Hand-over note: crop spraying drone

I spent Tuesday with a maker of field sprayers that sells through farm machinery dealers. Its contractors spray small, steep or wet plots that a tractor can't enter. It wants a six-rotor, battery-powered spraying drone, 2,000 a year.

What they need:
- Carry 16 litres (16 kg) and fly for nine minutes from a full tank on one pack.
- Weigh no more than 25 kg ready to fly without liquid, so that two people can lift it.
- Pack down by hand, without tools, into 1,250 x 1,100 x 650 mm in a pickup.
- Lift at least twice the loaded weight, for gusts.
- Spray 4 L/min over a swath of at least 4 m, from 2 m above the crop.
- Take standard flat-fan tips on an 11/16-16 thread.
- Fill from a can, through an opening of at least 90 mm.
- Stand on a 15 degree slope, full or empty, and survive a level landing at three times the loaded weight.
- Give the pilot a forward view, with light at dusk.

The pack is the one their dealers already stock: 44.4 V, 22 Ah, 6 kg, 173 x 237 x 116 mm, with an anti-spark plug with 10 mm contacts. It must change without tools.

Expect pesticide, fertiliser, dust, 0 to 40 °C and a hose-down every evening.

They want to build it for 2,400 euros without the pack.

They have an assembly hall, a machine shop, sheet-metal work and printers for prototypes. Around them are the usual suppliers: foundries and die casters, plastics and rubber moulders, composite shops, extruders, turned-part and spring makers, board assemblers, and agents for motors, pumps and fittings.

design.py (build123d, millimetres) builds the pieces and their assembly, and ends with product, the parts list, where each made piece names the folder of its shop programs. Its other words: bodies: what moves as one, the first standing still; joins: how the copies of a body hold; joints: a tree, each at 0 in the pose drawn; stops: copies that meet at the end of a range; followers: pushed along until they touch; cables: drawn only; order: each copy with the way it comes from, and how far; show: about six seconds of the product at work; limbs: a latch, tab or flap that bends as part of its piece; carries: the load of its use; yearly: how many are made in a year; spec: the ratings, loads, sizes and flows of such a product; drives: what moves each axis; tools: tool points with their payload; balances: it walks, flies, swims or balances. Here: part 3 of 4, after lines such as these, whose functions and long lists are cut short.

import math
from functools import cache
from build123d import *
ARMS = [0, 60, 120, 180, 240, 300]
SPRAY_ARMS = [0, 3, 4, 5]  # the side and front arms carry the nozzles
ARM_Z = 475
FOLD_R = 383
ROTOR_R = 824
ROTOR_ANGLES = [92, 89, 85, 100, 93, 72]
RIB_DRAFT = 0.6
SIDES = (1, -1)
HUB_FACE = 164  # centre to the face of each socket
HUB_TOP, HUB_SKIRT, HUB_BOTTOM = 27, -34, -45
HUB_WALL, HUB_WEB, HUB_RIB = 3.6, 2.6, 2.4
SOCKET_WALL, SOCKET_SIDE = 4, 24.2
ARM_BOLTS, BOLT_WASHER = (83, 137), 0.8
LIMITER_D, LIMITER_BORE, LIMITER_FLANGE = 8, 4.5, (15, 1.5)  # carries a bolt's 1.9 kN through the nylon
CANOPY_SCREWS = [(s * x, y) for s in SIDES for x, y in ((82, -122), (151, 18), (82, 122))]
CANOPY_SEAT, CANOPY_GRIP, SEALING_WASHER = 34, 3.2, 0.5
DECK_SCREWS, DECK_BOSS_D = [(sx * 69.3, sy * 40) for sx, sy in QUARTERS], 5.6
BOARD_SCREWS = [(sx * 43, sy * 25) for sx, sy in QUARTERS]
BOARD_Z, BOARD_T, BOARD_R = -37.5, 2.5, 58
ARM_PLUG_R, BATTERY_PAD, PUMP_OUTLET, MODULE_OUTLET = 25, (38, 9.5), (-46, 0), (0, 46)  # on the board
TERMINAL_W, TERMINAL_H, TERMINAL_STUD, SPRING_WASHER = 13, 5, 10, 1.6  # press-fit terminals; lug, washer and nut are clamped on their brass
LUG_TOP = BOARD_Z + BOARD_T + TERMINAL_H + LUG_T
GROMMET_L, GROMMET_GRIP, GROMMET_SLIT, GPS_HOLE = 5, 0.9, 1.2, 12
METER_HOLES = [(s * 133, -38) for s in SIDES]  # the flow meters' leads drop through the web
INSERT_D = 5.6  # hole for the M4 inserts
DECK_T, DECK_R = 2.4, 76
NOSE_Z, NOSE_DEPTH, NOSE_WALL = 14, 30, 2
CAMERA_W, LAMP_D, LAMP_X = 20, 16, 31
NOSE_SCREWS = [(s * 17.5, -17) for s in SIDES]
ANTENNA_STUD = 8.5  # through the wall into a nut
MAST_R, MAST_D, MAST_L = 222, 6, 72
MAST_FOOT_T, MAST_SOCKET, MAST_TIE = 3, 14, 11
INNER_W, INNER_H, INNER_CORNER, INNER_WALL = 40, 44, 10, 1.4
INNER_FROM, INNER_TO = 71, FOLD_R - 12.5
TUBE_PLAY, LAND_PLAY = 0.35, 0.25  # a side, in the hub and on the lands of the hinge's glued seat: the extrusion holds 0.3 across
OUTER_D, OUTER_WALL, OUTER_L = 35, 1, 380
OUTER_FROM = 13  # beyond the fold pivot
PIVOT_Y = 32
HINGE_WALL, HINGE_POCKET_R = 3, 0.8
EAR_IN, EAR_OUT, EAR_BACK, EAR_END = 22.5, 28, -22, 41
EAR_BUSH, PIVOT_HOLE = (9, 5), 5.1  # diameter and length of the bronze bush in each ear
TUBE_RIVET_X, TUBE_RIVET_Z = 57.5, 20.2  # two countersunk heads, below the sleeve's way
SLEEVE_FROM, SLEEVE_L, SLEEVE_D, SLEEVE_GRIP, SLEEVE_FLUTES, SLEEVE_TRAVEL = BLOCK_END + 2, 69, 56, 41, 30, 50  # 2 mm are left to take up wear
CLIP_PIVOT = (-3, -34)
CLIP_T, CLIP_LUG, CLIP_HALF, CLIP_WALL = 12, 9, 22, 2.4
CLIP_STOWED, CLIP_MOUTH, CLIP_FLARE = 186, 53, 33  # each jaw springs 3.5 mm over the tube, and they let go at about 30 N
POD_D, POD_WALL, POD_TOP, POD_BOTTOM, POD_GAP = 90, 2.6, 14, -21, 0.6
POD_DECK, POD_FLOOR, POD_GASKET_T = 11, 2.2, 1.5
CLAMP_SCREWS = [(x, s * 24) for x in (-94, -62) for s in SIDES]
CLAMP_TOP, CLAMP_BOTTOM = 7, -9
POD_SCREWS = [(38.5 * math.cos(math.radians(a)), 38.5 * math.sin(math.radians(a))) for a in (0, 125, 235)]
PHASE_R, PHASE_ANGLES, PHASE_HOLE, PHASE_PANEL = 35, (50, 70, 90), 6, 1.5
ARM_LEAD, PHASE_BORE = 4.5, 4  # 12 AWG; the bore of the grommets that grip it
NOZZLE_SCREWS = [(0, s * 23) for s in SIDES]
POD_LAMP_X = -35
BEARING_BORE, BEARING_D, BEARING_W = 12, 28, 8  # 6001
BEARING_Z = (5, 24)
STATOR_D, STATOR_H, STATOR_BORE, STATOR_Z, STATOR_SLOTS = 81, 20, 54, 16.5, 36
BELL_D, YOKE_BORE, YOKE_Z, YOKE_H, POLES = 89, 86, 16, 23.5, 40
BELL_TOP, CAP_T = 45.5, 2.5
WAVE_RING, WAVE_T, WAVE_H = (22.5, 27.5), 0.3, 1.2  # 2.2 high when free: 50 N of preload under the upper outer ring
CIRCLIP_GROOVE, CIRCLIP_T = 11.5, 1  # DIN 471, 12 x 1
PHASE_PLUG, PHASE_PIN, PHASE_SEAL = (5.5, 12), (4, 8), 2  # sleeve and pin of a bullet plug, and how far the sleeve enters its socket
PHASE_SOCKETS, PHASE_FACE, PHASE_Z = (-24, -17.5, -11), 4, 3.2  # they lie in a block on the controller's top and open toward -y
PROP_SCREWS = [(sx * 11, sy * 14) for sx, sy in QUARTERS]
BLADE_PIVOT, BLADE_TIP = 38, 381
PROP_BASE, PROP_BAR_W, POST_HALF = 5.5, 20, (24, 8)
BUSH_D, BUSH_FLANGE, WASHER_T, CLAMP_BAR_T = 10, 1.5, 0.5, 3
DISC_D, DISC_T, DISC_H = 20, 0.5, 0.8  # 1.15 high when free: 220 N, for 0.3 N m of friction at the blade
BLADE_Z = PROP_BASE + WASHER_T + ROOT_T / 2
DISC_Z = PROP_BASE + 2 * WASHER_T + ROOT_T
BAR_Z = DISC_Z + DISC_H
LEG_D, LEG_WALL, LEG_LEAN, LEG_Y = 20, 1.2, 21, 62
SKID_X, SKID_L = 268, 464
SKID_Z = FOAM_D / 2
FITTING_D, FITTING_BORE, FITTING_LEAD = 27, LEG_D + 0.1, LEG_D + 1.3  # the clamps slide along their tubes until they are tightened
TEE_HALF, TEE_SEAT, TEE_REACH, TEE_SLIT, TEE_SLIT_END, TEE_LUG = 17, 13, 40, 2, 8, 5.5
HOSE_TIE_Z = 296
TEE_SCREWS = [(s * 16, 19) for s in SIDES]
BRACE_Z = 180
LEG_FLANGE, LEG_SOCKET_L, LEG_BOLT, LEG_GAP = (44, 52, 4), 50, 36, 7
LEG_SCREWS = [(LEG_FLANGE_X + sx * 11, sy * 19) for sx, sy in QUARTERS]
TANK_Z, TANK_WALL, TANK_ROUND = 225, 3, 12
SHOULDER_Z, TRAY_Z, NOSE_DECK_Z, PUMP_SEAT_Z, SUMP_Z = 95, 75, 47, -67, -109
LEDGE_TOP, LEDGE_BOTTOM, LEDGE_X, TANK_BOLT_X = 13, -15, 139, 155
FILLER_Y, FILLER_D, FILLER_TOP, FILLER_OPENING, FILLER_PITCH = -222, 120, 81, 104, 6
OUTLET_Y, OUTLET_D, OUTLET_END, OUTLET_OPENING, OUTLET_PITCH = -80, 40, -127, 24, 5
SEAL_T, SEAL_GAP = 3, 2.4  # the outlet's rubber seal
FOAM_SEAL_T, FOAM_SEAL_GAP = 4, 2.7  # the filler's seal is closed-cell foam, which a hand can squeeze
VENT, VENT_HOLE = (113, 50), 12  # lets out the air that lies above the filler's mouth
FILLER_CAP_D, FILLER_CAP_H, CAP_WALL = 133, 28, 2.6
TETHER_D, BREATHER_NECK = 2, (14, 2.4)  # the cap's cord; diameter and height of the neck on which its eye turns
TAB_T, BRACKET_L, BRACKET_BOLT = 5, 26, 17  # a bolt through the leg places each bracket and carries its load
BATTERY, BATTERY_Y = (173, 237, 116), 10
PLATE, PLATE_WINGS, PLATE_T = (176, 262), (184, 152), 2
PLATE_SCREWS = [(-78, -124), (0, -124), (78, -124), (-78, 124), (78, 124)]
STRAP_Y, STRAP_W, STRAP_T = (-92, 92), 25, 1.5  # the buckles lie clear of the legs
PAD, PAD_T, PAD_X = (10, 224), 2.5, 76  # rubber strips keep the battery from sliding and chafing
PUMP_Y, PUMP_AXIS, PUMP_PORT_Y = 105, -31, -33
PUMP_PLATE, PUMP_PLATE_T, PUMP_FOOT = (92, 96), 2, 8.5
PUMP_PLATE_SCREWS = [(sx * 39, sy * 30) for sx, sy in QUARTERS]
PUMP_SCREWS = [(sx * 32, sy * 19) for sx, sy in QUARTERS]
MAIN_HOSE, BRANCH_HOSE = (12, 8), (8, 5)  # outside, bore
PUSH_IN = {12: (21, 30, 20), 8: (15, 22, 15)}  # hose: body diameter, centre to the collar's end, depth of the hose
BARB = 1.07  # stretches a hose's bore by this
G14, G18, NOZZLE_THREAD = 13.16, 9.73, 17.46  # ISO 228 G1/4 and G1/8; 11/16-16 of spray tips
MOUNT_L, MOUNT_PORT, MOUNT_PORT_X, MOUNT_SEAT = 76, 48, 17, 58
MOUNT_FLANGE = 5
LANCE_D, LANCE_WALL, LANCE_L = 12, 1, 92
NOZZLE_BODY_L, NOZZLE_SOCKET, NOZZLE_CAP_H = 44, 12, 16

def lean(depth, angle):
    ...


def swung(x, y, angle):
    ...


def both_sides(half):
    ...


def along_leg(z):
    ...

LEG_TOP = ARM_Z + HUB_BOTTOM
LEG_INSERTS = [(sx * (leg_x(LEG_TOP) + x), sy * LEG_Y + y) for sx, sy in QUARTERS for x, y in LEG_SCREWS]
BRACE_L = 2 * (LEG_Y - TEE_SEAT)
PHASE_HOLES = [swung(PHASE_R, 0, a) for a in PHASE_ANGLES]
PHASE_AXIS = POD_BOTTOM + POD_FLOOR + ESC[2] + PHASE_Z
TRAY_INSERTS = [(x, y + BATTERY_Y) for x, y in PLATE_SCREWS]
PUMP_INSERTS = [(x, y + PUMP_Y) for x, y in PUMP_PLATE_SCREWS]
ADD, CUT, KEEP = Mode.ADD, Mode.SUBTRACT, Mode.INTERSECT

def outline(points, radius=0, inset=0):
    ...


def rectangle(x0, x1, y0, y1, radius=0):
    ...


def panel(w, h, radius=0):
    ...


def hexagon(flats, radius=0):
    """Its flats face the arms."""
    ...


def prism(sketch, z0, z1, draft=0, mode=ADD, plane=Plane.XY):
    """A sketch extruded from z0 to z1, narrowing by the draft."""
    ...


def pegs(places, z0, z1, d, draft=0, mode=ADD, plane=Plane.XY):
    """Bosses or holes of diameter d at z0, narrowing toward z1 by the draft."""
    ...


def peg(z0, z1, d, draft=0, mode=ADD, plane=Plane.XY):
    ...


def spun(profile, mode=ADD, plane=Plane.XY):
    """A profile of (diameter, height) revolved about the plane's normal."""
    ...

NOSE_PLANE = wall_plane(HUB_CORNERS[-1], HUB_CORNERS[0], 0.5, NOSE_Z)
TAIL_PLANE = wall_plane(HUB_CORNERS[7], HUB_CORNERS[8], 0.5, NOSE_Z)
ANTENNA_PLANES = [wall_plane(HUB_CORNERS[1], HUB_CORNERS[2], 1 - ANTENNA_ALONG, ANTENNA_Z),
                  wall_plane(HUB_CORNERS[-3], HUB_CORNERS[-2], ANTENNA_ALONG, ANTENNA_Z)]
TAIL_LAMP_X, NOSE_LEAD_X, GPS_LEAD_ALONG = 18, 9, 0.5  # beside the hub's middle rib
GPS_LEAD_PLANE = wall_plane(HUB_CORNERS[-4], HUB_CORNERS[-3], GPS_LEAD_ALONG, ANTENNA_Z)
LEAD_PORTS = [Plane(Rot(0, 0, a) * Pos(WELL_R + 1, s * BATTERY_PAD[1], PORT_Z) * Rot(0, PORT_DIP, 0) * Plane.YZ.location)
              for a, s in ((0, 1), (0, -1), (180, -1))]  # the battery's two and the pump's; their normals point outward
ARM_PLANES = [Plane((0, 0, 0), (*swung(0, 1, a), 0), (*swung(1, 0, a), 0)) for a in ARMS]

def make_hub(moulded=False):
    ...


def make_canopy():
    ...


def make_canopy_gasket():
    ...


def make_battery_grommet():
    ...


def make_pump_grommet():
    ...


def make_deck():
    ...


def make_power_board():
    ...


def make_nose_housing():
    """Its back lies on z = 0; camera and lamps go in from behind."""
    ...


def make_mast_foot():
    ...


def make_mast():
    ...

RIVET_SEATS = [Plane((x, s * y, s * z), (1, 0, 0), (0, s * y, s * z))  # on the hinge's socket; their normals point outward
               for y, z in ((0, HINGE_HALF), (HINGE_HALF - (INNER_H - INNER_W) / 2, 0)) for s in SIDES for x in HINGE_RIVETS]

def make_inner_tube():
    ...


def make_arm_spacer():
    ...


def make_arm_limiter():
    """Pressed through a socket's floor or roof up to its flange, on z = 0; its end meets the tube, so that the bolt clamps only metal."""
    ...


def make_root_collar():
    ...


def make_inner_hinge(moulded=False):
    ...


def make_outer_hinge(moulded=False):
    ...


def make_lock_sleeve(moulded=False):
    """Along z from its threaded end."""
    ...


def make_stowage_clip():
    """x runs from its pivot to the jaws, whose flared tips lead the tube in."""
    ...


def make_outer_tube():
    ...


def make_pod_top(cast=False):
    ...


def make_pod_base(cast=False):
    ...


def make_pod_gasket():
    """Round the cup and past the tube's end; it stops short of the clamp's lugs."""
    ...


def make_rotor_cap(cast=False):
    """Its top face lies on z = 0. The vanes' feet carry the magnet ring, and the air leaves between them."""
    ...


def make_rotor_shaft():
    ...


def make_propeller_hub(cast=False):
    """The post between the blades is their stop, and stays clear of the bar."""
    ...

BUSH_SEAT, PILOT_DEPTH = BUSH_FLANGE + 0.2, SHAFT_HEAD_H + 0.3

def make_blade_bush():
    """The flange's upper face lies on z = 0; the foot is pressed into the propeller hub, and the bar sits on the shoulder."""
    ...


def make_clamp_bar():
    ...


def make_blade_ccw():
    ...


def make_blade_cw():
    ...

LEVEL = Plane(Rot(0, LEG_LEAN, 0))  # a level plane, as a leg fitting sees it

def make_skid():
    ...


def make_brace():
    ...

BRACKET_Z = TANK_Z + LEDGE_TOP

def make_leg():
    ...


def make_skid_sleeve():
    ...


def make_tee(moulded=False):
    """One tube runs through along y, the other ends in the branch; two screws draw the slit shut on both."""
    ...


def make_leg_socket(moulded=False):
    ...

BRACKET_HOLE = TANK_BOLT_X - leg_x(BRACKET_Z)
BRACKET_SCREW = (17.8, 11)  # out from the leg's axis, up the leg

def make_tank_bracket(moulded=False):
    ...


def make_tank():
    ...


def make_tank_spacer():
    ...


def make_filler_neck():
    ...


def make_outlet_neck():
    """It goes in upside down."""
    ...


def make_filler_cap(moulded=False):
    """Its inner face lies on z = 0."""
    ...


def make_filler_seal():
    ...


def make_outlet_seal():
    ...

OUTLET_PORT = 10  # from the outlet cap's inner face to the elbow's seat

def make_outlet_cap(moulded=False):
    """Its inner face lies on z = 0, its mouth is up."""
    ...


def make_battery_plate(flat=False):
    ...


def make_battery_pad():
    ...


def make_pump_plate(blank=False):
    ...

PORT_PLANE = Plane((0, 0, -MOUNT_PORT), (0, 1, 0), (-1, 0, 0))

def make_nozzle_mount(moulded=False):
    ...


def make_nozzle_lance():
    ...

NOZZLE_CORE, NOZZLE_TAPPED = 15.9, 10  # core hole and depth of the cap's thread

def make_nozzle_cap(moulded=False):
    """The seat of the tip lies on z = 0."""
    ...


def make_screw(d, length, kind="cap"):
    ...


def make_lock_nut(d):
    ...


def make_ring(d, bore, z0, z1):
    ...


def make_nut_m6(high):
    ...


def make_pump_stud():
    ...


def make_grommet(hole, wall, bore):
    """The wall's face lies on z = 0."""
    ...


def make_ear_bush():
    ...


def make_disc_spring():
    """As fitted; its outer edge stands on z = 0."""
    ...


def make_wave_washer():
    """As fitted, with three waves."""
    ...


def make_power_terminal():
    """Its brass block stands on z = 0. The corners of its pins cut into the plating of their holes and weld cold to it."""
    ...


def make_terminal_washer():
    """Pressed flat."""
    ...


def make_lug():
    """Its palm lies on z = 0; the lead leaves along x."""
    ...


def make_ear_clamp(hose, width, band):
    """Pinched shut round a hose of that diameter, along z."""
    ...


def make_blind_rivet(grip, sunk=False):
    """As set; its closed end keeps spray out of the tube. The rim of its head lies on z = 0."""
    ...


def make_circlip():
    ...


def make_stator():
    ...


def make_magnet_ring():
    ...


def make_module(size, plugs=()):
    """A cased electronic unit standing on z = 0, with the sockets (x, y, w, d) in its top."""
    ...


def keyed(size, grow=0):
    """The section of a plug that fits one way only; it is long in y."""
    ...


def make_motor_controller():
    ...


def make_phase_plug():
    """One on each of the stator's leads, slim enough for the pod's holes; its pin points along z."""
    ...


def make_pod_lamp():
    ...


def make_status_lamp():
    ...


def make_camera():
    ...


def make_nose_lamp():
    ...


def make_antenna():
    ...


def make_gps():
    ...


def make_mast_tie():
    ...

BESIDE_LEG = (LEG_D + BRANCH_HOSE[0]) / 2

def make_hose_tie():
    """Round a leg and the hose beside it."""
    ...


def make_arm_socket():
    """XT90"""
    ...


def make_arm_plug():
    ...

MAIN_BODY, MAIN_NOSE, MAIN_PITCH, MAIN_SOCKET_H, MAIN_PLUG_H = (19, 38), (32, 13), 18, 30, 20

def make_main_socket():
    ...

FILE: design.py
def make_main_plug():
    with BuildPart() as plug:
        prism(panel(*MAIN_BODY, 6), 0, -MAIN_PLUG_H)
        prism(keyed(MAIN_NOSE, 0.02), 0, 12)
    return plug.part


def make_battery():
    w, length, h = BATTERY
    with BuildPart() as battery:
        prism(panel(w, length), 0, h)
        fillet(battery.edges(), 5)
        prism(rectangle(-60, 60, 28, h - 28, 12), -length / 2, 3 - length / 2, 20, CUT, Plane.XZ)  # grip in the rear end
    return battery.part


def make_strap():
    """Round the battery and its plate."""
    with BuildPart() as strap:
        top = PAD_T + BATTERY[2]
        loop = outline(both_sides([(PLATE[0] / 2, -PLATE_T), (PLATE[0] / 2, 0), (BATTERY[0] / 2, top - 2.5), (BATTERY[0] / 2 - 2.5, top)]))
        prism(offset(loop, STRAP_T, mode=Mode.PRIVATE), -STRAP_W / 2, STRAP_W / 2, plane=Plane.XZ)
        prism(rectangle(PLATE[0] / 2, PLATE[0] / 2 + 4, 62, 84), -STRAP_W / 2 - 3, STRAP_W / 2 + 3, plane=Plane.XZ)  # buckle
        prism(loop, -STRAP_W, STRAP_W, mode=CUT, plane=Plane.XZ)
    return strap.part

def barbed(half, bore, plane=Plane.XY):
    """A stem that takes a hose of that bore on each end."""
    end = [(bore, half - 7), (BARB * bore, half - 7), (BARB * bore, half - 3), (bore - 0.4, half), (0, half)]
    spun([*end, *((d, -z) for d, z in reversed(end))], plane=plane)


PUMP_LINE = Plane((0, 0, PUMP_AXIS), (1, 0, 0), (0, 1, 0))
PUMP_PORTS = Plane((0, PUMP_PORT_Y, PUMP_AXIS), (0, 1, 0), (1, 0, 0))


def make_pump():
    """Its feet lie on z = 0; the head is toward -y."""
    with BuildPart() as pump:
        prism(panel(50, 52, 7), -48, 10, plane=PUMP_LINE)
        prism(panel(38, 40, 4), -62, -48, plane=PUMP_LINE)
        peg(10, 61, 52, plane=PUMP_LINE)
        prism(panel(76, 50, 4), 0, -PUMP_FOOT)
        prism(rectangle(-15, 15, -34, 4, 7), PUMP_AXIS - 25, PUMP_AXIS - 31, 10)  # cover of the valves
        barbed(45, MAIN_HOSE[1], PUMP_PORTS)
        peg(-45, 45, MAIN_HOSE[1] - 2, mode=CUT, plane=PUMP_PORTS)
        spun([(0, -16), (8.1, -16), (8.1, -10), (22, -10), (22, 2), (8.1, 2), (8.1, 16), (46, 16), (46, 56), (0, 56)], CUT, PUMP_LINE)
        peg(56, 61, 3, mode=CUT, plane=PUMP_LINE)
        pegs(PUMP_SCREWS, 0, -PUMP_FOOT, 4.4, mode=CUT)
    return pump.part


def make_pump_rotor():
    with BuildPart() as rotor:
        spun([(0, -15.9), (8, -15.9), (8, 16.1), (44, 16.1), (44, 54), (0, 54)], plane=PUMP_LINE)
        pegs([(1.5, 0)], -9, 1, 16, plane=PUMP_LINE)  # the eccentric that works the diaphragm
    return rotor.part


def push_in(ports, hoses):
    """A push-in fitting whose ports lie along the given ways from its centre."""
    with BuildPart() as fitting:
        Sphere(max(PUSH_IN[d][0] for d in hoses) / 2 - 1.5)
        for way, d in zip(ports, hoses):
            body, reach, depth = PUSH_IN[d]
            spun([(0, 0), (body - 4, 0), (body - 4, reach - depth - 1), (body, reach - depth + 2), (body, reach - 3), (0, reach - 3)], plane=Plane((0, 0, 0), z_dir=way))
        for way, d in zip(ports, hoses):
            _, reach, depth = PUSH_IN[d]
            spun([(0, -1), (d - 3, -1), (d - 3, reach - depth), (d, reach - depth), (d, reach - 7), (d + 2, reach - 7), (d + 2, reach), (0, reach)], CUT, Plane((0, 0, 0), z_dir=way))
    return fitting.part


def make_collar(d):
    """The blue release collar, on the axis of its port."""
    body, reach, _ = PUSH_IN[d]
    with BuildPart() as collar:
        spun([(d, reach - 7), (d + 2, reach - 7), (d + 2, reach - 3), (body - 1, reach - 3), (body - 1, reach), (d, reach)])
    return collar.part


ELBOW_H, STUD_STOP = 17.5, 2.5


def make_outlet_elbow():
    """G1/4; the hose leaves along x, ELBOW_H under the seat."""
    with BuildPart() as elbow:
        add(push_in([(1, 0, 0)], [12]))
        peg(0, ELBOW_H, 15.8)
        prism(hexagon(8), ELBOW_H - 5.5, ELBOW_H)
        peg(ELBOW_H, ELBOW_H + 7, G14)
        peg(-3, ELBOW_H + 7, 8.4, mode=CUT)
        peg(0, 12, 8.8, mode=CUT, plane=Plane.YZ)
    return elbow.part


def make_nozzle_stud():
    """G1/8, straight; its seat lies on z = 0."""
    with BuildPart() as stud:
        prism(hexagon(7), 0, 5)
        spun([(0, -6), (G18, -6), (G18, 0), (13.8, 0), (13.8, 18), (0, 18)])
        collet = [(8, 10), (7.4, 10), (7.4, 11), (8, 13)]
        spun([(0, -6), (6, -6), (6, STUD_STOP), (8, STUD_STOP), *collet, (8, 14), (10, 14), (10, 18), (0, 18)], CUT)
    return stud.part


def make_flow_meter():
    """Its barbs lie along z."""
    with BuildPart() as meter:
        peg(-10, 8, 33, plane=Plane.XZ)
        peg(8, 12, 24, 10, plane=Plane.XZ)
        barbed(30, BRANCH_HOSE[1])
        peg(-30, 30, BRANCH_HOSE[1] - 1.2, mode=CUT)
    return meter.part


def make_nozzle_body():
    """With its anti-drip valve at the side; the lance's end lies on z = 0."""
    end, valve = NOZZLE_SOCKET - NOZZLE_BODY_L, Plane((0, 0, -4), (0, 1, 0), (-1, 0, 0))
    with BuildPart() as body:
        spun([(0, end), (15, end), (15, end + 1.5), (NOZZLE_THREAD, end + 2.5), (NOZZLE_THREAD, end + 11), (16, end + 12), (16, -14), (20, -12), (20, 6), (17, NOZZLE_SOCKET), (0, NOZZLE_SOCKET)])
        spun([(0, 0), (19, 0), (19, 13), (26, 13), (26, 25), (15, 27), (14, 34), (0, 34)], plane=valve)
        pegs([swung(13, 0, 45 * k) for k in range(8)], 14, 24, 3.4, plane=valve)
        spun([(0, end), (11, end), (11, end + 18), (7, end + 19), (7, 0), (LANCE_D + 0.15, 0), (LANCE_D + 0.15, NOZZLE_SOCKET), (0, NOZZLE_SOCKET)], CUT)
    return body.part


def make_strainer():
    """Its sealing flange stands on z = 0."""
    with BuildPart() as strainer:
        spun([(5, 0), (15, 0), (15, 1), (9, 1), (9, 17), (5, 17)])
    return strainer.part


def make_sump_strainer():
    """Its foot sticks in the outlet's seal, so that it comes out with the cap."""
    d, high = OUTLET_OPENING - 4, 40
    with BuildPart() as strainer:
        spun([(d - 3, 0), (OUTLET_OPENING + 0.6, 0), (OUTLET_OPENING + 0.6, 2), (d, 2), (d, high), (0, high), (0, high - 1.5), (d - 3, high - 1.5)])
        for plane in (Plane.XZ, Plane.YZ):
            prism(rectangle(-5, 5, 6, high - 4), -d, d, mode=CUT, plane=plane)
    return strainer.part


def make_fan_tip():
    with BuildPart() as tip:
        spun([(1.2, -6.5), (9, -6.5), (12.3, -4.5), (12.3, 0), (15, 0), (15, 2), (5, 2), (5, -3), (1.2, -4.5)])
        prism(outline([(0, -4.8), (0.9, -7), (-0.9, -7)]), -8, 8, mode=CUT, plane=Plane.YZ)
    return tip.part


def make_breather():
    """Its barb snaps through the filler cap, and its head keeps the tether's eye on."""
    inside, (neck, height) = -CAP_WALL - 1.8, BREATHER_NECK
    with BuildPart() as breather:
        spun([(2, inside - 3), (7, inside - 3), (9.4, inside), (7.9, inside), (7.9, 0), (neck, 0), (neck, height), (20, height), (19, height + 1.6), (2, height + 2)])
    return breather.part


def make_tank_vent():
    """Open to air both ways; a float shuts it to liquid."""
    with BuildPart() as vent:
        spun([(5, -TANK_WALL - 4), (VENT_HOLE - 1, -TANK_WALL - 4), (VENT_HOLE + 2, -TANK_WALL), (VENT_HOLE + 0.4, -TANK_WALL), (VENT_HOLE + 0.4, 0),
              (18, 0), (18, 2), (15, 3), (14, 9), (5, 9)])
    return vent.part


def make_skid_plug():
    bore, depth, ribs = LEG_D - 2 * LEG_WALL, 11, 4
    with BuildPart() as plug:
        peg(0, 3, LEG_D)
        fillet(plug.edges().sort_by(Axis.Z)[-1], 1.2)
        peg(0, -depth, bore - 2.4)
        for k in range(ribs):
            z = -depth * (k + 1) / (ribs + 0.6)
            peg(z, z + 0.9, bore)  # the fins are 0.8 larger when free, and are drawn as they lie in the tube
        peg(0, -depth, bore - 4.8, mode=CUT)
    return plug.part


def make_hose_union():
    """Straight, along z."""
    d = BRANCH_HOSE[0]
    with BuildPart() as union:
        half = [(d + 3, 4), (d + 6, 6), (d + 6, 16), (d + 2, 16), (d + 2, 17.5), (d + 5, 17.5), (d + 5, 19), (d, 19), (d, 4), (d - 3, 4)]
        spun([*half, *((x, -z) for x, z in reversed(half))])
    return union.part


def make_hose(points, size):
    with BuildPart() as hose:
        with BuildLine() as path:
            FilletPolyline(*points, radius=3 * size[0]) if len(points) > 2 else Line(*points)
        with BuildSketch(Plane(points[0], z_dir=Vector(points[1]) - Vector(points[0]))):
            Circle(size[0] / 2)
            Circle(size[1] / 2, mode=CUT)
        sweep(path=path.wire())
    return hose.part


# Where things stand

def facing(at, z, x=None):
    return Plane(origin=at, x_dir=x, z_dir=z).location


def spot(place, x=0, y=0, z=0):
    return (place * Pos(x, y, z)).position


def way(place, x, y, z):
    return tuple(spot(place, x, y, z) - place.position)


UP, DOWN, FLIP = (0, 0, 1), (0, 0, -1), Rot(180, 0, 0)
HUB = Pos(0, 0, ARM_Z)
TANK = Pos(0, 0, TANK_Z)
ARM = [HUB * Rot(0, 0, a) for a in ARMS]
FOLD = [arm * Pos(FOLD_R, 0, 0) for arm in ARM]
CLIP = [fold * Pos(*CLIP_PIVOT) for fold in FOLD]
POD = [arm * Pos(ROTOR_R, 0, 0) for arm in ARM]
PROP = [pod * Pos(0, 0, BELL_TOP) * Rot(0, 0, a) for pod, a in zip(POD, ROTOR_ANGLES)]
PIVOT = [prop * Rot(0, 0, a) * Pos(BLADE_PIVOT, 0, 0) for prop in PROP for a in (0, 180)]
BAR = [POD[k] * Pos(0, 0, POD_BOTTOM) for k in SPRAY_ARMS]
LANCE_END = -MOUNT_SEAT - LANCE_L
TIP_Z = LANCE_END + NOZZLE_SOCKET - NOZZLE_BODY_L - 3
GEAR = [Rot(0, 0, a) * Pos(SKID_X, 0, SKID_Z) * Rot(0, -LEG_LEAN, 0) for a in (0, 180)]
LEG = [gear * Pos(0, s * LEG_Y, 0) for gear in GEAR for s in SIDES]
TEE = [*LEG, *(gear * Pos(0, s * LEG_Y, along_leg(BRACE_Z)) * Rot(s * 90, 0, 0) for gear in GEAR for s in SIDES)]
SOCKET = [leg * Pos(0, 0, along_leg(LEG_TOP)) for leg in LEG]
BRACKET = [leg * Pos(0, 0, along_leg(BRACKET_Z)) for leg in LEG]
SKID_END = [gear * facing((0, s * SKID_L / 2, 0), (0, -s, 0)) for gear in GEAR for s in SIDES]
NOSE = HUB * NOSE_PLANE.location
MAST = ARM[3] * Pos(MAST_R, 0, INNER_H / 2)
PORT = [HUB * plane.location for plane in LEAD_PORTS]
DECK = HUB * Pos(0, 0, HUB_TOP + DECK_T)
TRAY = TANK * Pos(0, BATTERY_Y, TRAY_Z + PLATE_T)
FILLER = TANK * Pos(0, FILLER_Y, FILLER_TOP + FOAM_SEAL_GAP)
OUTLET = TANK * Pos(0, OUTLET_Y, OUTLET_END - SEAL_GAP)
PUMP = TANK * Pos(0, PUMP_Y, PUMP_SEAT_Z - PUMP_PLATE_T)
MAIN_PLUG = Pos(140, 0, 372)
TO_X, TO_Y = Rot(0, 90, 0), Rot(-90, 0, 0)  # lay a piece's z along x or y

# The liquid: sump, pump, centre tee, a flow meter and a tee on each side, and a slack hose to each nozzle
UNION_X, UNION_DIP = 88, 40
OUTLET_AXIS = spot(OUTLET, z=-OUTLET_PORT - ELBOW_H)
UNION = [facing(spot(PUMP, s * UNION_X, PUMP_PORT_Y, PUMP_AXIS), (0, *swung(-1, 0, UNION_DIP)), (-s, 0, 0)) for s in SIDES]
KNEES = [spot(u, z=(u.position.Z - OUTLET_AXIS.Z) / math.sin(math.radians(UNION_DIP))) for u in UNION]
OUTLET_ELBOW = facing(OUTLET_AXIS, UP, KNEES[0] - OUTLET_AXIS)
CENTRE_TEE = facing((0, -195, 62), (0, *swung(1, 0, 30)), (1, 0, 0))
METER = [facing((82, -190, 118), (5, 1, 7), (7, 0, -5)), facing((-138, -178, 124), (-5, 2, 7), (7, 0, 5))]
SIDE_TEE = [facing((203, -15, 396), (1, 0, 0), UP), facing((-162, -15, 392), (-1, 0, 0), UP)]
HOSE_TIE = [leg * Pos(0, 0, along_leg(HOSE_TIE_Z)) for leg in LEG[1:3]]
UP_LEG = [[spot(tie, BESIDE_LEG, 0, z) for z in (-16, 28)] for tie in HOSE_TIE]
STUD = [bar * PORT_PLANE.offset(MOUNT_PORT_X).location for bar in BAR]
HOSE_UNION = ARM[3] * facing((726, 4, -45), (8, -0.4, -1))
HOSES = {
    "Suction hose": ([spot(OUTLET_ELBOW, x=10), KNEES[0], spot(UNION[0], z=10)], MAIN_HOSE),
    "Delivery hose": ([spot(UNION[1], z=10), KNEES[1], Vector(-72, -92, 84), spot(CENTRE_TEE, z=62), spot(CENTRE_TEE, z=10)], MAIN_HOSE),
    "Pump hose": ([Vector(27, 0, 0), Vector(UNION_X - 10, 0, 0)], MAIN_HOSE),
    "Right meter hose": ([spot(CENTRE_TEE, x=7), spot(CENTRE_TEE, x=44), spot(METER[0], z=-47), spot(METER[0], z=-18)], BRANCH_HOSE),
    "Left meter hose": ([spot(CENTRE_TEE, x=-7), spot(CENTRE_TEE, x=-72), spot(METER[1], z=-50), spot(METER[1], z=-18)], BRANCH_HOSE),
    "Tail hose": ([spot(HOSE_UNION, z=4), spot(HOSE_UNION, z=28), spot(STUD[1], z=33), spot(STUD[1], z=STUD_STOP)], BRANCH_HOSE),
    "Right riser": ([spot(METER[0], z=18), spot(METER[0], z=48), Vector(186, -122, 196), *UP_LEG[0], spot(SIDE_TEE[0], x=-55), spot(SIDE_TEE[0], x=-7)], BRANCH_HOSE),
    "Left riser": ([spot(METER[1], z=18), spot(METER[1], z=62), Vector(-190, -112, 226), *UP_LEG[1], spot(SIDE_TEE[1], x=-52), spot(SIDE_TEE[1], x=-7)], BRANCH_HOSE),
}


if __name__ == "__main__":
    def copies(piece, places):
        return [place * piece for place in places]

    def over(places, points, z=0, turn=Pos()):
        return [place * Pos(x, y, z) * turn for place in places for x, y in points]

    def shifted(places, x=0, y=0, z=0, turn=Pos()):
        return [place * Pos(x, y, z) * turn for place in places]

    from_y, from_x = Rot(90, 0, 0), Rot(0, -90, 0)
    limited = SOCKET_WALL + LIMITER_FLANGE[1]
    arm_holes = [(arm * Pos(r, 0, 0), layers) for arm in ARM for r, layers in zip(ARM_BOLTS, ((BOLT_WASHER, limited), (limited, BOLT_WASHER)))]
    open_walls = [arm * Pos(r, 0, 0) * turn * Pos(0, 0, INNER_H / 2) for arm in ARM for r, turn in zip(ARM_BOLTS, (Pos(), FLIP))]
    clamp_holes = [*(tee * Pos(0, y, z) * TO_X for tee in TEE for y, z in TEE_SCREWS), *shifted(BRACKET, BRACKET_SCREW[0], 0, BRACKET_SCREW[1], TO_Y)]
    leg_holes = shifted(SOCKET, z=-LEG_BOLT, turn=TO_X)
    leg_flat = FITTING_D / 2 + 0.7 - lean(LEG_BOLT + 8, RIB_DRAFT) + 0.04
    tank_holes = [bracket * LEVEL.location * Pos(BRACKET_HOLE, 0, 0) for bracket in BRACKET]
    ledge = LEDGE_BOTTOM - LEDGE_TOP
    bearings = [pod * Pos(0, 0, z) for pod in POD for z in BEARING_Z]
    plugs = shifted(ARM, ARM_PLUG_R, 0, BOARD_Z + BOARD_T)
    terminals = over([HUB], [(BATTERY_PAD[0], s * BATTERY_PAD[1]) for s in SIDES])
    bracket_holes = [bracket * Pos(0, 0, BRACKET_BOLT) * turn for bracket, turn in zip(BRACKET, (TO_Y, from_y) * 2)]
    bracket_flat = FITTING_D / 2 + 0.5 - lean(BRACKET_BOLT + 8, RIB_DRAFT) + 0.04
    tee_ports = [TO_X, from_x, Pos()]

    assembly = Compound(children=[
        HUB * make_hub(),  # Hub-1
        HUB * make_canopy(),  # Canopy-1
        HUB * Pos(0, 0, HUB_TOP) * make_canopy_gasket(),  # Canopy gasket-1
        *copies(make_ring(4, 3, -6, 0), over([HUB], CANOPY_SCREWS, CANOPY_SEAT)),  # Canopy insert
        *copies(make_ring(7, 3.2, 0, SEALING_WASHER), over([HUB], CANOPY_SCREWS, CANOPY_SEAT + CANOPY_GRIP)),  # Canopy washer
        *copies(make_screw(3, 8), over([HUB], CANOPY_SCREWS, CANOPY_SEAT + CANOPY_GRIP + SEALING_WASHER)),  # Canopy screw
        *copies(make_battery_grommet(), shifted(PORT[:2], z=-GROMMET_L / 2)),  # Battery grommet
        PORT[2] * Pos(0, 0, -GROMMET_L / 2) * make_pump_grommet(),  # Pump grommet-1
        *copies(make_grommet(GPS_HOLE, HUB_WALL, 3), [HUB * GPS_LEAD_PLANE.location, *over([HUB], METER_HOLES, HUB_WALL - HUB_WEB / 2)]),  # Wall grommet
        HUB * Pos(0, 0, BOARD_Z) * make_power_board(),  # Power board-1
        *copies(make_power_terminal(), shifted(terminals, z=BOARD_Z + BOARD_T)),  # Power terminal
        *copies(make_lug(), shifted(terminals, z=LUG_TOP, turn=FLIP)),  # Battery lug
        *copies(make_terminal_washer(), shifted(terminals, z=LUG_TOP)),  # Terminal washer
        *copies(make_nut_m6(5.2), shifted(terminals, z=LUG_TOP + SPRING_WASHER)),  # Terminal nut
        *copies(make_arm_socket(), plugs),  # Arm socket
        *copies(make_arm_plug(), shifted(plugs, z=7)),  # Arm plug
        HUB * Pos(0, 0, HUB_TOP) * make_deck(),  # Deck-1
        *copies(make_screw(2.9, 9.5, "tapping"), [*over([HUB], BOARD_SCREWS, BOARD_Z + BOARD_T), *over([DECK], DECK_SCREWS), *over([NOSE], NOSE_SCREWS, 3)]),  # Tapping screw
        DECK * make_module((72, 46, 18), [(0, s * 17, 56, 6) for s in SIDES]),  # Flight controller-1
        DECK * Pos(55, 0, 0) * make_module((32, 53, 14), [(0, s * 21, 14, 5) for s in SIDES]),  # Power module-1
        DECK * Pos(-55, 0, 0) * make_module((30, 47, 13), [(0, 18, 20, 5)]),  # Radio receiver-1
        NOSE * make_nose_housing(),  # Nose housing-1
        NOSE * Pos(0, 0, NOSE_DEPTH - NOSE_WALL) * make_camera(),  # Camera-1
        *copies(make_nose_lamp(), over([NOSE], [(s * LAMP_X, 0) for s in SIDES], NOSE_DEPTH - 2 - NOSE_WALL)),  # Nose lamp
        HUB * TAIL_PLANE.location * Pos(TAIL_LAMP_X, 0, 0) * make_status_lamp(),  # Status lamp-1
        *copies(make_antenna(), [HUB * plane.location for plane in ANTENNA_PLANES]),  # Rod antenna
        *copies(make_nut_m6(3), [HUB * plane.offset(-HUB_WALL - 0.08).location * FLIP for plane in ANTENNA_PLANES]),  # Antenna nut
        MAST * make_mast_foot(),  # Mast foot-1
        MAST * Pos(-MAST_TIE, 0, -INNER_H / 2) * make_mast_tie(),  # Mast tie-1
        MAST * Pos(0, 0, MAST_FOOT_T) * make_mast(),  # Mast-1
        MAST * Pos(0, 0, MAST_FOOT_T + MAST_L) * make_gps(),  # Satellite antenna-1

        *copies(make_inner_tube(), shifted(ARM, INNER_FROM)),  # Inner tube
        *copies(make_root_collar(), [HUB * plane.offset(HUB_FACE).location for plane in ARM_PLANES]),  # Root collar
        *copies(make_screw(4, 60), [hole * Pos(0, 0, INNER_H / 2 + above) for hole, (above, _) in arm_holes]),  # Arm bolt
        *copies(make_arm_spacer(), shifted(open_walls, turn=FLIP)),  # Arm spacer
        *copies(make_ring(9, 4.3, 0, BOLT_WASHER), open_walls),  # Arm washer
        *copies(make_arm_limiter(), shifted(open_walls, z=-INNER_H - SOCKET_WALL)),  # Arm limiter
        *copies(make_inner_hinge(), FOLD),  # Inner hinge
        *copies(make_blind_rivet(HINGE_WALL + LAND_PLAY + INNER_WALL), [fold * seat.location for fold in FOLD for seat in RIVET_SEATS]),  # Hinge rivet
        *copies(make_ear_bush(), [fold * Pos(0, PIVOT_Y, z) for fold in FOLD for z in (EAR_OUT - EAR_BUSH[1], -EAR_OUT)]),  # Ear bush
        *copies(make_outer_hinge(), FOLD),  # Outer hinge
        *copies(make_screw(5, 65), shifted(FOLD, 0, PIVOT_Y, EAR_OUT)),  # Pivot bolt
        *copies(make_lock_sleeve(), shifted(FOLD, SLEEVE_FROM, turn=Plane.YZ.location)),  # Lock sleeve
        *copies(make_stowage_clip(), shifted(CLIP, turn=Rot(0, 0, CLIP_STOWED))),  # Stowage clip
        *copies(make_screw(4, 50), shifted(CLIP, z=CLIP_HALF)),  # Clip bolt
        *copies(make_outer_tube(), shifted(FOLD, OUTER_FROM)),  # Outer tube
        *copies(make_blind_rivet(TUBE_RIVET_Z - OUTER_D / 2 + OUTER_WALL + 0.05, sunk=True),
                [fold * turn * Pos(TUBE_RIVET_X, 0, TUBE_RIVET_Z) for fold in FOLD for turn in (Pos(), FLIP)]),  # Tube rivet
        *copies(make_lock_nut(3), [*shifted(clamp_holes, z=-TEE_LUG - 0.04, turn=FLIP), *shifted(bracket_holes, z=-bracket_flat, turn=FLIP)]),  # Nut M3
        *copies(make_lock_nut(4), [*(hole * FLIP * Pos(0, 0, INNER_H / 2 + below) for hole, (_, below) in arm_holes),
                                   *shifted(CLIP, z=-CLIP_HALF, turn=FLIP), *shifted(leg_holes, z=-leg_flat, turn=FLIP),
                                   *over([PUMP], PUMP_SCREWS, -PUMP_FOOT - 1, FLIP)]),  # Nut M4
        *copies(make_lock_nut(5), [*shifted(FOLD, 0, PIVOT_Y, -EAR_OUT, FLIP), *shifted(tank_holes, z=TAB_T)]),  # Nut M5

        *copies(make_pod_top(), POD),  # Pod top
        *copies(make_pod_base(), POD),  # Pod base
        *copies(make_pod_gasket(), shifted(POD, z=-POD_GASKET_T / 2)),  # Pod gasket
        *copies(make_grommet(PHASE_HOLE, PHASE_PANEL, PHASE_BORE), over(POD, PHASE_HOLES, POD_DECK)),  # Phase grommet
        *copies(make_screw(4, 16), over(POD, CLAMP_SCREWS, CLAMP_TOP)),  # Pod clamp screw
        *copies(make_screw(3, 14), over(POD, POD_SCREWS, -8, FLIP)),  # Pod screw
        *copies(make_motor_controller(), shifted(POD, z=POD_BOTTOM + POD_FLOOR)),  # Motor controller
        *copies(make_phase_plug(), over(POD, [(x, PHASE_FACE + PHASE_SEAL) for x in PHASE_SOCKETS], PHASE_AXIS, TO_Y)),  # Phase plug
        *copies(make_pod_lamp(), shifted(POD, POD_LAMP_X, 0, POD_BOTTOM)),  # Pod lamp
        *copies(make_stator(), shifted(POD, z=STATOR_Z)),  # Stator
        *copies(make_magnet_ring(), shifted(POD, z=YOKE_Z)),  # Magnet ring
        *copies(make_ring(BEARING_D, 17.7, 0, BEARING_W), bearings),  # Bearing outer ring
        *copies(make_ring(17.1, BEARING_BORE, 0, BEARING_W), bearings),  # Bearing inner ring
        *copies(make_wave_washer(), shifted(POD, z=BEARING_Z[1] - WAVE_H)),  # Wave washer
        *copies(make_rotor_shaft(), POD),  # Rotor shaft
        *copies(make_circlip(), shifted(POD, z=BEARING_Z[0] - CIRCLIP_T)),  # Circlip
        *copies(make_rotor_cap(), PROP),  # Rotor cap
        *copies(make_propeller_hub(), PROP),  # Propeller hub
        *copies(make_screw(4, 12, "button"), over(PROP, PROP_SCREWS, PROP_BASE)),  # Propeller screw
        *copies(make_blade_bush(), shifted(PIVOT, z=BUSH_SEAT)),  # Blade bush
        *copies(make_ring(DISC_D, BUSH_D + 0.2, 0, WASHER_T), [pivot * Pos(0, 0, z) for pivot in PIVOT for z in (PROP_BASE, DISC_Z - WASHER_T)]),  # Blade washer
        *copies(make_disc_spring(), shifted(PIVOT, z=DISC_Z)),  # Blade spring
        *copies(make_blade_ccw(), shifted([p for n, p in enumerate(PIVOT) if n // 2 % 2 == 0], z=BLADE_Z)),  # Blade CCW
        *copies(make_blade_cw(), shifted([p for n, p in enumerate(PIVOT) if n // 2 % 2 == 1], z=BLADE_Z)),  # Blade CW
        *copies(make_clamp_bar(), shifted(PROP, z=BAR_Z)),  # Clamp bar
        *copies(make_screw(5, 12, "button"), shifted(PIVOT, z=BAR_Z + CLAMP_BAR_T)),  # Blade screw

        *copies(make_skid(), SKID_END[::2]),  # Skid
        *copies(make_skid_sleeve(), SKID_END),  # Skid sleeve
        *copies(make_skid_plug(), shifted(SKID_END, turn=FLIP)),  # Skid plug
        *copies(make_leg(), shifted(LEG, z=TEE_SEAT)),  # Leg
        *copies(make_brace(), shifted(GEAR, 0, -BRACE_L / 2, along_leg(BRACE_Z), TO_Y)),  # Brace
        *copies(make_tee(), TEE),  # Tee
        *copies(make_tank_bracket(), BRACKET),  # Tank bracket
        *copies(make_screw(3, 16), shifted(clamp_holes, z=TEE_LUG + 0.04)),  # Clamp screw
        *copies(make_screw(3, 35), shifted(bracket_holes, z=bracket_flat)),  # Bracket bolt
        *copies(make_leg_socket(), SOCKET),  # Leg socket
        *copies(make_screw(4, 35), shifted(leg_holes, z=leg_flat)),  # Leg bolt
        *copies(make_screw(4, 12), over(shifted(SOCKET, turn=LEVEL.location), LEG_SCREWS, -LEG_FLANGE[2], FLIP)),  # Leg socket screw
        *copies(make_ring(INSERT_D, 4, -8, 0), [*over([HUB], LEG_INSERTS, HUB_BOTTOM, FLIP), *over([TANK], TRAY_INSERTS, TRAY_Z), *over([TANK], PUMP_INSERTS, PUMP_SEAT_Z, FLIP)]),  # Insert M4

        TANK * make_tank(),  # Tank-1
        TANK * Pos(0, FILLER_Y, NOSE_DECK_Z) * make_filler_neck(),  # Filler neck-1
        TANK * Pos(0, OUTLET_Y, SUMP_Z) * FLIP * make_outlet_neck(),  # Outlet neck-1
        *copies(make_tank_spacer(), shifted(tank_holes, z=ledge)),  # Tank spacer
        *copies(make_screw(5, 45), shifted(tank_holes, z=ledge - 1.2, turn=FLIP)),  # Tank bolt
        *copies(make_ring(20, 5.3, -1.2, 0), shifted(tank_holes, z=ledge)),  # Tank washer

        FILLER * make_filler_cap(),  # Filler cap-1
        FILLER * Pos(0, 0, -FOAM_SEAL_T) * make_filler_seal(),  # Filler seal-1
        FILLER * Pos(0, 0, CAP_WALL + 1.8) * make_breather(),  # Breather-1
        TANK * Pos(*VENT, SHOULDER_Z) * make_tank_vent(),  # Tank vent-1
        OUTLET * make_outlet_cap(),  # Outlet cap-1
        OUTLET * make_outlet_seal(),  # Outlet seal-1
        OUTLET * make_sump_strainer(),  # Sump strainer-1
        TRAY * Pos(0, 0, -PLATE_T) * make_battery_plate(),  # Battery plate-1
        PUMP * make_pump_plate(),  # Pump plate-1
        *copies(make_screw(4, 8, "button"), [*over([TRAY], PLATE_SCREWS), *over([PUMP], PUMP_PLATE_SCREWS, 0, FLIP)]),  # Plate screw
        *copies(make_pump_stud(), over([PUMP], PUMP_SCREWS, PUMP_PLATE_T, FLIP)),  # Pump stud
        *copies(make_ring(12, 4.3, -1, 0), over([PUMP], PUMP_SCREWS, -PUMP_FOOT)),  # Pump washer
        *copies(make_battery_pad(), over([TRAY], [(s * PAD_X, 0) for s in SIDES])),  # Battery pad
        TRAY * Pos(0, 0, PAD_T) * make_battery(),  # Battery-1
        *copies(make_strap(), over([TRAY], [(0, y) for y in STRAP_Y])),  # Battery strap
        MAIN_PLUG * make_main_socket(),  # Main socket-1
        MAIN_PLUG * make_main_plug(),  # Battery plug-1
        PUMP * make_pump(),  # Pump-1
        PUMP * make_pump_rotor(),  # Pump rotor-1

        OUTLET_ELBOW * make_outlet_elbow(),  # Outlet elbow-1
        OUTLET_ELBOW * TO_X * make_collar(12),  # Outlet collar-1
        *copies(push_in([(1, 0, 0), UP], [12, 12]), UNION),  # Union elbow
        *copies(make_collar(12), [union * turn for union in UNION for turn in (TO_X, Pos())]),  # Union collar
        CENTRE_TEE * push_in([(1, 0, 0), (-1, 0, 0), UP], [8, 8, 12]),  # Centre tee-1
        CENTRE_TEE * make_collar(12),  # Centre inlet collar-1
        *copies(make_collar(8), [CENTRE_TEE * turn for turn in tee_ports[:2]]),  # Centre collar
        *copies(push_in([(1, 0, 0), (-1, 0, 0), UP], [8, 8, 8]), SIDE_TEE),  # Side tee
        *copies(make_collar(8), [tee * turn for tee in SIDE_TEE for turn in tee_ports]),  # Side collar
        *copies(make_flow_meter(), METER),  # Flow meter
        make_hose(*HOSES["Suction hose"]),  # Suction hose-1
        make_hose(*HOSES["Delivery hose"]),  # Delivery hose-1
        *copies(make_hose(*HOSES["Pump hose"]), [PUMP * Pos(0, PUMP_PORT_Y, PUMP_AXIS) * Rot(0, 0, a) for a in (0, 180)]),  # Pump hose
        *copies(make_ear_clamp(MAIN_HOSE[0], 7, 0.6), [PUMP * Pos(0, PUMP_PORT_Y, PUMP_AXIS) * Rot(0, 0, a) * Pos(30, 0, 0) * TO_X for a in (0, 180)]),  # Pump clamp
        *copies(make_ear_clamp(BRANCH_HOSE[0], 5, 0.5), [meter * Pos(0, 0, z) for meter in METER for z in (-23, 18)]),  # Meter clamp
        make_hose(*HOSES["Right meter hose"]),  # Right meter hose-1
        make_hose(*HOSES["Left meter hose"]),  # Left meter hose-1
        make_hose(*HOSES["Right riser"]),  # Right riser-1
        make_hose(*HOSES["Left riser"]),  # Left riser-1
        *copies(make_hose_tie(), HOSE_TIE),  # Hose tie
        HOSE_UNION * make_hose_union(),  # Hose union-1
        make_hose(*HOSES["Tail hose"]),  # Tail hose-1

        *copies(make_nozzle_mount(), BAR),  # Nozzle mount
        *copies(make_screw(3, 10), over(BAR, NOZZLE_SCREWS, -MOUNT_FLANGE, FLIP)),  # Nozzle screw
        *copies(make_nozzle_stud(), STUD),  # Nozzle stud
        *copies(make_collar(8), shifted(STUD, z=-1)),  # Nozzle collar
        *copies(make_nozzle_lance(), shifted(BAR, z=LANCE_END)),  # Nozzle lance
        *copies(make_nozzle_body(), shifted(BAR, z=LANCE_END)),  # Nozzle body
        *copies(make_strainer(), shifted(BAR, z=TIP_Z + 2)),  # Strainer
        *copies(make_fan_tip(), shifted(BAR, z=TIP_Z)),  # Fan tip
        *copies(make_nozzle_cap(), shifted(BAR, z=TIP_Z, turn=Rot(0, 0, 60))),  # Nozzle cap
    ])


def made(folder, material, finish, **more):
    return {"folder": folder, "material": material, "finish": finish, **more}


def bought(name, material, finish, grams, **more):
    return {"bought": name, "material": material, "finish": finish, "grams": grams, **more}


def thread(male, d, pitch, start, end):
    return {"male": male, "d": d, "pitch": pitch, "from": list(start), "to": list(end)}


BLACK, PAINTED, ANODISED = "#1b1c1f plastic", "#1d1e22 paint", "#1d1e22 anodised aluminium"
BLUE, STEEL = "#1f3fd8 plastic", "stainless steel"
NYLON, TUBE_ALLOY, DIE_ALLOY = "PA6-GF30", "aluminium 6061-T6", "aluminium A380"
MOTOR = "frameless outrunner motor 8120, 36 slots, 40 poles, 100 rpm/V, 50 V 80 A"
PUMP_NAME = "brushless motor 44 V 60 W with controller and diaphragm pump head, 5 L/min, with bypass valve 5 bar"
OUTLET_NAME, UNION_NAME = "push-in water elbow G1/4 for 12 mm hose, 10 bar", "push-in union elbow, 12 mm tube, 10 bar"
CENTRE_NAME, SIDE_NAME = "push-in reducing tee, 12 to 8 mm tube, 10 bar", "push-in tee, 8 mm tube, 10 bar"
STUD_NAME = "push-in water stud G1/8 for 8 mm hose, 10 bar"

PIECES = {
    "Hub": made("hub", NYLON, BLACK),
    "Canopy": made("canopy", "ASA", "#1530e0 plastic"),
    "Canopy gasket": made("canopy_gasket", "foam", "black rubber"),
    "Battery grommet": made("battery_grommet", "rubber EPDM", "black rubber"),
    "Pump grommet": made("pump_grommet", "rubber EPDM", "black rubber"),
    "Deck": made("deck", "ABS", BLACK),
    "Power board": made("power_board", "FR4", "black plastic"),
    "Nose housing": made("nose_housing", "ASA", BLACK),
    "Mast foot": made("mast_foot", NYLON, BLACK),
    "Mast": made("mast", TUBE_ALLOY, ANODISED),
    "Inner tube": made("inner_tube", "aluminium 6063-T6", ANODISED),
    "Arm spacer": made("arm_spacer", TUBE_ALLOY, "aluminium"),
    "Arm limiter": made("arm_limiter", TUBE_ALLOY, "aluminium"),
    "Root collar": made("root_collar", "rubber EPDM", "black rubber"),
    "Inner hinge": made("inner_hinge", NYLON, BLACK),
    "Outer hinge": made("outer_hinge", NYLON, BLACK),
    "Lock sleeve": made("lock_sleeve", NYLON, BLACK),
    "Stowage clip": made("stowage_clip", "acetal (POM)", BLACK),
    "Outer tube": made("outer_tube", TUBE_ALLOY, ANODISED),
    "Pod top": made("pod_top", DIE_ALLOY, PAINTED),
    "Pod base": made("pod_base", DIE_ALLOY, PAINTED),
    "Pod gasket": made("pod_gasket", "rubber EPDM", "black rubber"),
    "Rotor cap": made("rotor_cap", DIE_ALLOY, PAINTED),
    "Rotor shaft": made("rotor_shaft", "stainless steel 303", STEEL),
    "Propeller hub": made("propeller_hub", DIE_ALLOY, PAINTED),
    "Blade bush": made("blade_bush", "stainless steel 303", STEEL),
    "Clamp bar": made("clamp_bar", "aluminium 5052-H32", ANODISED),
    "Blade CCW": made("blade_ccw", NYLON, "#3a3d46 plastic"),
    "Blade CW": made("blade_cw", NYLON, "#3a3d46 plastic"),
    "Skid": made("skid", TUBE_ALLOY, ANODISED),
    "Leg": made("leg", TUBE_ALLOY, ANODISED),
    "Brace": made("brace", TUBE_ALLOY, ANODISED),
    "Skid sleeve": made("skid_sleeve", "foam", "black rubber"),
    "Tee": made("tee", NYLON, BLACK),
    "Tank bracket": made("tank_bracket", NYLON, BLACK),
    "Leg socket": made("leg_socket", NYLON, BLACK),
    "Tank": made("tank", "HDPE", "#ecece8 plastic"),
    "Tank spacer": made("tank_spacer", TUBE_ALLOY, "aluminium"),
    "Filler neck": made("filler_neck", "HDPE", "#ecece8 plastic"),
    "Outlet neck": made("outlet_neck", "HDPE", "#ecece8 plastic"),
    "Filler cap": made("filler_cap", "PP", BLACK),
    "Filler seal": made("filler_seal", "foam", "black rubber"),
    "Outlet cap": made("outlet_cap", "PP", BLACK),
    "Outlet seal": made("outlet_seal", "rubber EPDM", "black rubber"),
    "Battery plate": made("battery_plate", "aluminium 5052-H32", ANODISED),
    "Battery pad": made("battery_pad", "rubber EPDM", "black rubber"),
    "Pump plate": made("pump_plate", "aluminium 5052-H32", ANODISED),
    "Nozzle mount": made("nozzle_mount", NYLON, BLACK),
    "Nozzle lance": made("nozzle_lance", TUBE_ALLOY, ANODISED),
    "Nozzle cap": made("nozzle_cap", "acetal (POM)", "#d8261a plastic", threads=[thread(False, NOZZLE_THREAD, 1.588, (0, 0, NOZZLE_CAP_H - 2.5), (0, 0, NOZZLE_CAP_H - 2.5 - NOZZLE_TAPPED))]),

    # Screws in metal threads and the antennas' nuts take thread locker; the terminals' nuts have spring washers, the other nuts nylon inserts. Bolts through spacers are
    # tightened to 1.5 N m (M4) and 2 N m (M5); those across bare tubes are only snug and work in shear. The blade screws take 3 N m,
    # and the terminals' nuts 3.9 N m.
    # The bearings are sealed and have C3 clearance.
    **{name: {"bought": size, "finish": STEEL} for name, size in {
        "Canopy screw": "ISO4762 M3x8", "Nozzle screw": "ISO4762 M3x10", "Pod screw": "ISO4762 M3x14", "Clamp screw": "ISO4762 M3x16",
        "Bracket bolt": "ISO4762 M3x35", "Terminal nut": "ISO4032 M6",
        "Leg socket screw": "ISO4762 M4x12", "Pod clamp screw": "ISO4762 M4x16", "Leg bolt": "ISO4762 M4x35",
        "Clip bolt": "ISO4762 M4x50", "Arm bolt": "ISO4762 M4x60", "Arm washer": "ISO7089 M4", "Tank bolt": "ISO4762 M5x45", "Pivot bolt": "ISO4762 M5x65",
        "Plate screw": "ISO7380 M4x8", "Propeller screw": "ISO7380 M4x12", "Pump stud": "STUD M4x18", "Antenna nut": "ISO4035 M6x0.75",
        "Blade screw": "ISO7380 M5x12", "Tapping screw": "TAPPING 2.9x9.5",
        "Nut M3": "ISO10511 M3", "Nut M4": "ISO10511 M4", "Nut M5": "ISO7040 M5",
        "Bearing outer ring": "BEARING 6001", "Bearing inner ring": "BEARING 6001"}.items()},
    "Canopy washer": {"bought": "NYLON M3"},
    "Canopy insert": {"bought": "INSERT M3x6"},
    "Insert M4": bought("heat-set insert M4 x 8, knurl 6.3, for a 5.6 hole", "brass", "brass", 1, threads=[thread(False, 4, 0.7, (0, 0, 0), (0, 0, -8))]),
    "Tank washer": bought("large or penny washer M5, 20 x 1.2", "stainless steel 304", STEEL, 2.8),
    "Ear bush": bought("plain bush 5 x 9 x 5, solid bronze", "phosphor bronze", "brass", 1.9),
    "Pump washer": bought("large washer ISO7093 M4, 12 x 1", "stainless steel 304", STEEL, 0.8),
    "Blade washer": bought("glass-filled ptfe washer M10, 10.2 x 20 x 0.5", "PTFE", "white plastic", 0.3),
    "Blade spring": bought("disc spring DIN 2093 C, 20 x 10.2 x 0.5, 254 N, 1.15 free, stainless", "stainless spring steel 301", STEEL, 0.9, flexible=True),
    "Wave washer": bought("wave spring washer 22.5 x 27.5 x 0.3, 50 N, 2.2 free, stainless", "stainless spring steel 301", STEEL, 0.5, flexible=True),
    "Terminal washer": bought("spring lock washer M6, DIN 127 B, 6.1 x 11.8 x 1.6, stainless", "stainless spring steel 301", STEEL, 0.85),
    **{name: bought(f"closed-end blind rivet 3.2 x 9.5, {head}, aluminium, grip 3.5 to 5", "aluminium AlMg5", "aluminium", 0.4, set=True)
       for name, head in (("Hinge rivet", "dome"), ("Tube rivet", "countersunk"))},
    "Circlip": bought("shaft circlip DIN 471 12 x 1, groove 11.5 x 1.1, stainless", "stainless spring steel 301", STEEL, 0.5),
    "Stator": bought(MOTOR, "electrical steel M270-35A", "copper", 300),
    "Magnet ring": bought(MOTOR, "steel", PAINTED, 140),
    "Motor controller": bought("field-oriented motor controller 12S to 14S, 80 A, CAN, potted", "aluminium", "dark grey plastic", 70),
    "Phase plug": bought("gold-plated 4 mm bullet plug in a sealing sleeve, 80 A", "brass", "black rubber", 1.5),
    "Pod lamp": bought("LED position lamp, green, 5 V 1 W", "PC", "#5fe8a0 plastic", 5),
    "Status lamp": bought("LED status lamp 5 V 1 W", "PC", "clear", 8),
    "Nose lamp": bought("LED spot lamp 16 mm, 12 V 2 W", "PC", "white plastic", 6),
    "Camera": bought("micro camera 19 x 19, 12 V 1 W", "ABS", "dark grey plastic", 12),
    "Flight controller": bought("flight controller with inertial sensors and barometer, 5 V 3 W", "aluminium", "dark grey paint", 90),
    "Power module": bought("power module 12S, 5 V and 12 V 3 A out, with voltage monitor", "aluminium", "dark grey paint", 45),
    "Radio receiver": bought("radio and video receiver 2.4 GHz, 12 V 4 W", "ABS", BLACK, 35),
    "Satellite antenna": bought("GNSS receiver with compass, 5 V 1 W", "ABS", "white plastic", 45),
    "Rod antenna": bought("rod antenna 2.4 GHz with M6 x 0.75 stud", "TPE", BLACK, 9, threads=[thread(True, 6, 0.75, (0, 0, 0), (0, 0, -ANTENNA_STUD))]),
    "Mast tie": bought("cable tie 4.8 x 200, nylon, 220 N", "PA6", "white plastic", 1.2, flexible=True),
    "Hose tie": bought("cable tie 4.8 x 200, nylon, 220 N, black", "PA6", BLACK, 1.2, flexible=True),
    "Arm socket": bought("XT90 board socket, 90 A", "PA6", "yellow plastic", 7),
    "Arm plug": bought("XT90 cable plug, 90 A", "PA6", "yellow plastic", 7),
    "Power terminal": bought("press-fit power terminal 13 x 13 with M6 stud, 25 pins, tinned, 250 A, 400 A for 10 s", "brass", "tin", 10,
                             threads=[thread(True, 6, 1, (0, 0, TERMINAL_H), (0, 0, TERMINAL_H + TERMINAL_STUD))]),
    "Battery lug": bought("tinned tube lug, 16 mm2, M6, 30 x 12", "copper", "tin", 5),
    "Main socket": bought("anti-spark cable socket, 10 mm contacts, 200 A, 400 A for 10 s", "PA6", "#a01838 plastic", 42),
    "Battery plug": bought("anti-spark cable plug, 10 mm contacts, 200 A, 400 A for 10 s", "PA6", "#a01838 plastic", 38),
    "Battery": bought("lithium polymer battery 12S 44.4 V 22 Ah 25 C, with protection board and thermistor", "ABS", "#17181a plastic", 6000),
    "Battery strap": bought("webbing strap 25 mm with buckle", "fabric", "black fabric", 25, flexible=True),
    "Skid plug": bought("tube end plug or cap, plug for tube dia. 20 x 1-2", "polyethylene", BLACK, 1.5),
    "Breather": bought("snap-in breather valve for an 8 mm hole", "rubber EPDM", "black rubber", 2),
    "Tank vent": bought("snap-in float vent valve for a 12 mm hole", "rubber EPDM", "black rubber", 3),
    "Phase grommet": bought("rubber grommet for a 6 mm hole, 6 x 4, 1.5 mm panel", "rubber", "black rubber", 0.23, flexible=True),
    "Wall grommet": bought("split cable grommet for a 12 mm hole, bore 3, wall 3.5", "rubber", "black rubber", 1.3),
    "Pump": bought(PUMP_NAME, "PA6-GF30", BLACK, 270),
    "Pump rotor": bought(PUMP_NAME, "steel", "steel", 110),
    "Outlet elbow": bought(OUTLET_NAME, "PBT-GF30", BLACK, 26, threads=[thread(True, G14, 1.337, (0, 0, ELBOW_H), (0, 0, ELBOW_H + 7))]),
    "Outlet collar": bought(OUTLET_NAME, "acetal (POM)", BLUE, 0.8),
    "Union elbow": bought(UNION_NAME, "PBT-GF30", BLACK, 18),
    "Union collar": bought(UNION_NAME, "acetal (POM)", BLUE, 0.8),
    "Centre tee": bought(CENTRE_NAME, "PBT-GF30", BLACK, 16),
    "Centre inlet collar": bought(CENTRE_NAME, "acetal (POM)", BLUE, 0.8),
    "Centre collar": bought(CENTRE_NAME, "acetal (POM)", BLUE, 0.4),
    "Side tee": bought(SIDE_NAME, "PBT-GF30", BLACK, 11),
    "Side collar": bought(SIDE_NAME, "acetal (POM)", BLUE, 0.4),
    "Pump clamp": bought("stepless ear clamp for a 12 mm hose, band 7 x 0.6", "stainless steel 304", STEEL, 1.7),
    "Meter clamp": bought("stepless ear clamp for an 8 mm hose, band 5 x 0.5", "stainless steel 304", STEEL, 0.7),
    "Sump strainer": bought("suction strainer 50 mesh, 20 x 40", "PP", "green plastic", 2.5),
    "Hose union": bought("push-in straight union, 8 mm tube, 10 bar", "PBT-GF30", BLACK, 6),
    "Nozzle stud": bought(STUD_NAME, "brass", BLACK, 16, threads=[thread(True, G18, 0.907, (0, 0, 0), (0, 0, -6))]),
    "Nozzle collar": bought(STUD_NAME, "acetal (POM)", BLUE, 0.4),
    "Flow meter": bought("turbine flow meter 0.3 to 4 L/min, 5 V", "acetal (POM)", BLACK, 22),
    "Nozzle body": bought("nozzle body with diaphragm anti-drip valve, 11/16-16, 10 bar", "PA6-GF30", BLACK, 24, threads=[
        thread(True, NOZZLE_THREAD, 1.588, (0, 0, NOZZLE_SOCKET - NOZZLE_BODY_L + 2.5), (0, 0, NOZZLE_SOCKET - NOZZLE_BODY_L + 11))]),
    "Strainer": bought("tip strainer 100 mesh with sealing flange", "PP", "green plastic", 1),
    "Fan tip": bought("flat fan spray tip 110-025, 1 L/min at 3 bar", "acetal (POM)", "#d8261a plastic", 1),
    **{name: bought(f"polyurethane hose {d} x {bore}, 8 bar", "TPU", "#dfe2e4 plastic", round(sum((b - a).length for a, b in zip(path, path[1:])) * (d**2 - bore**2) / 1060),
                    flexible=True, tube=d) for name, (path, (d, bore)) in HOSES.items()},
}


def one(name, k):
    return f"{name}-{k + 1}"


def some(name, k, each, skip=0):
    """The copies of a piece that belong to the k-th of several like assemblies."""
    return [f"{name}-{skip + k * each + n + 1}" for n in range(each)]


def blade(n):
    return one("Blade CW" if n // 2 % 2 else "Blade CCW", n // 4 * 2 + n % 2)


def hinge(name, on, moves, place, axis=UP, **more):
    return {"name": name, "type": "hinge", "on": on, "moves": moves, "at": list(place.position), "axis": list(axis), **more}


def put(what, side, travel, **more):
    return {"put": [what] if isinstance(what, str) else list(what), "from": list(side), "travel": travel, **more}


def group(name, side, travel, *steps, **more):
    return [{"group": name, "steps": list(steps)}, put("@" + name, side, travel, **more)]


def first(*names):
    return {"put": list(names)}


def cable(d, finish, *stations):
    """Stations are (body, point) or (body, point, direction); a direction that is left out follows the neighbours."""
    points = [Vector(s[1]) for s in stations]
    through = []
    for n, station in enumerate(stations):
        ahead = (points[min(n + 1, len(points) - 1)] - points[n], points[n] - points[max(n - 1, 0)])
        heading = Vector(station[2]) if len(station) > 2 else sum((v.normalized() for v in ahead if v.length), Vector())
        through.append([station[0], list(points[n]), list(heading.normalized())])
    return {"d": d, "finish": finish, "through": through}


def along(body, place, *points):
    """Stations given in the coordinates of a place: (x, y, z) or (x, y, z, direction)."""
    return [(body, spot(place, *p[:3]), *(way(place, *d) for d in p[3:])) for p in points]


def fixed(*points):
    return along("frame", Pos(), *points)


OUT, IN = (1, 0, 0), (-1, 0, 0)
RED, DARK, GREY, CLEAR = "red rubber", "black rubber", "grey rubber", "#dfe2e4 plastic"
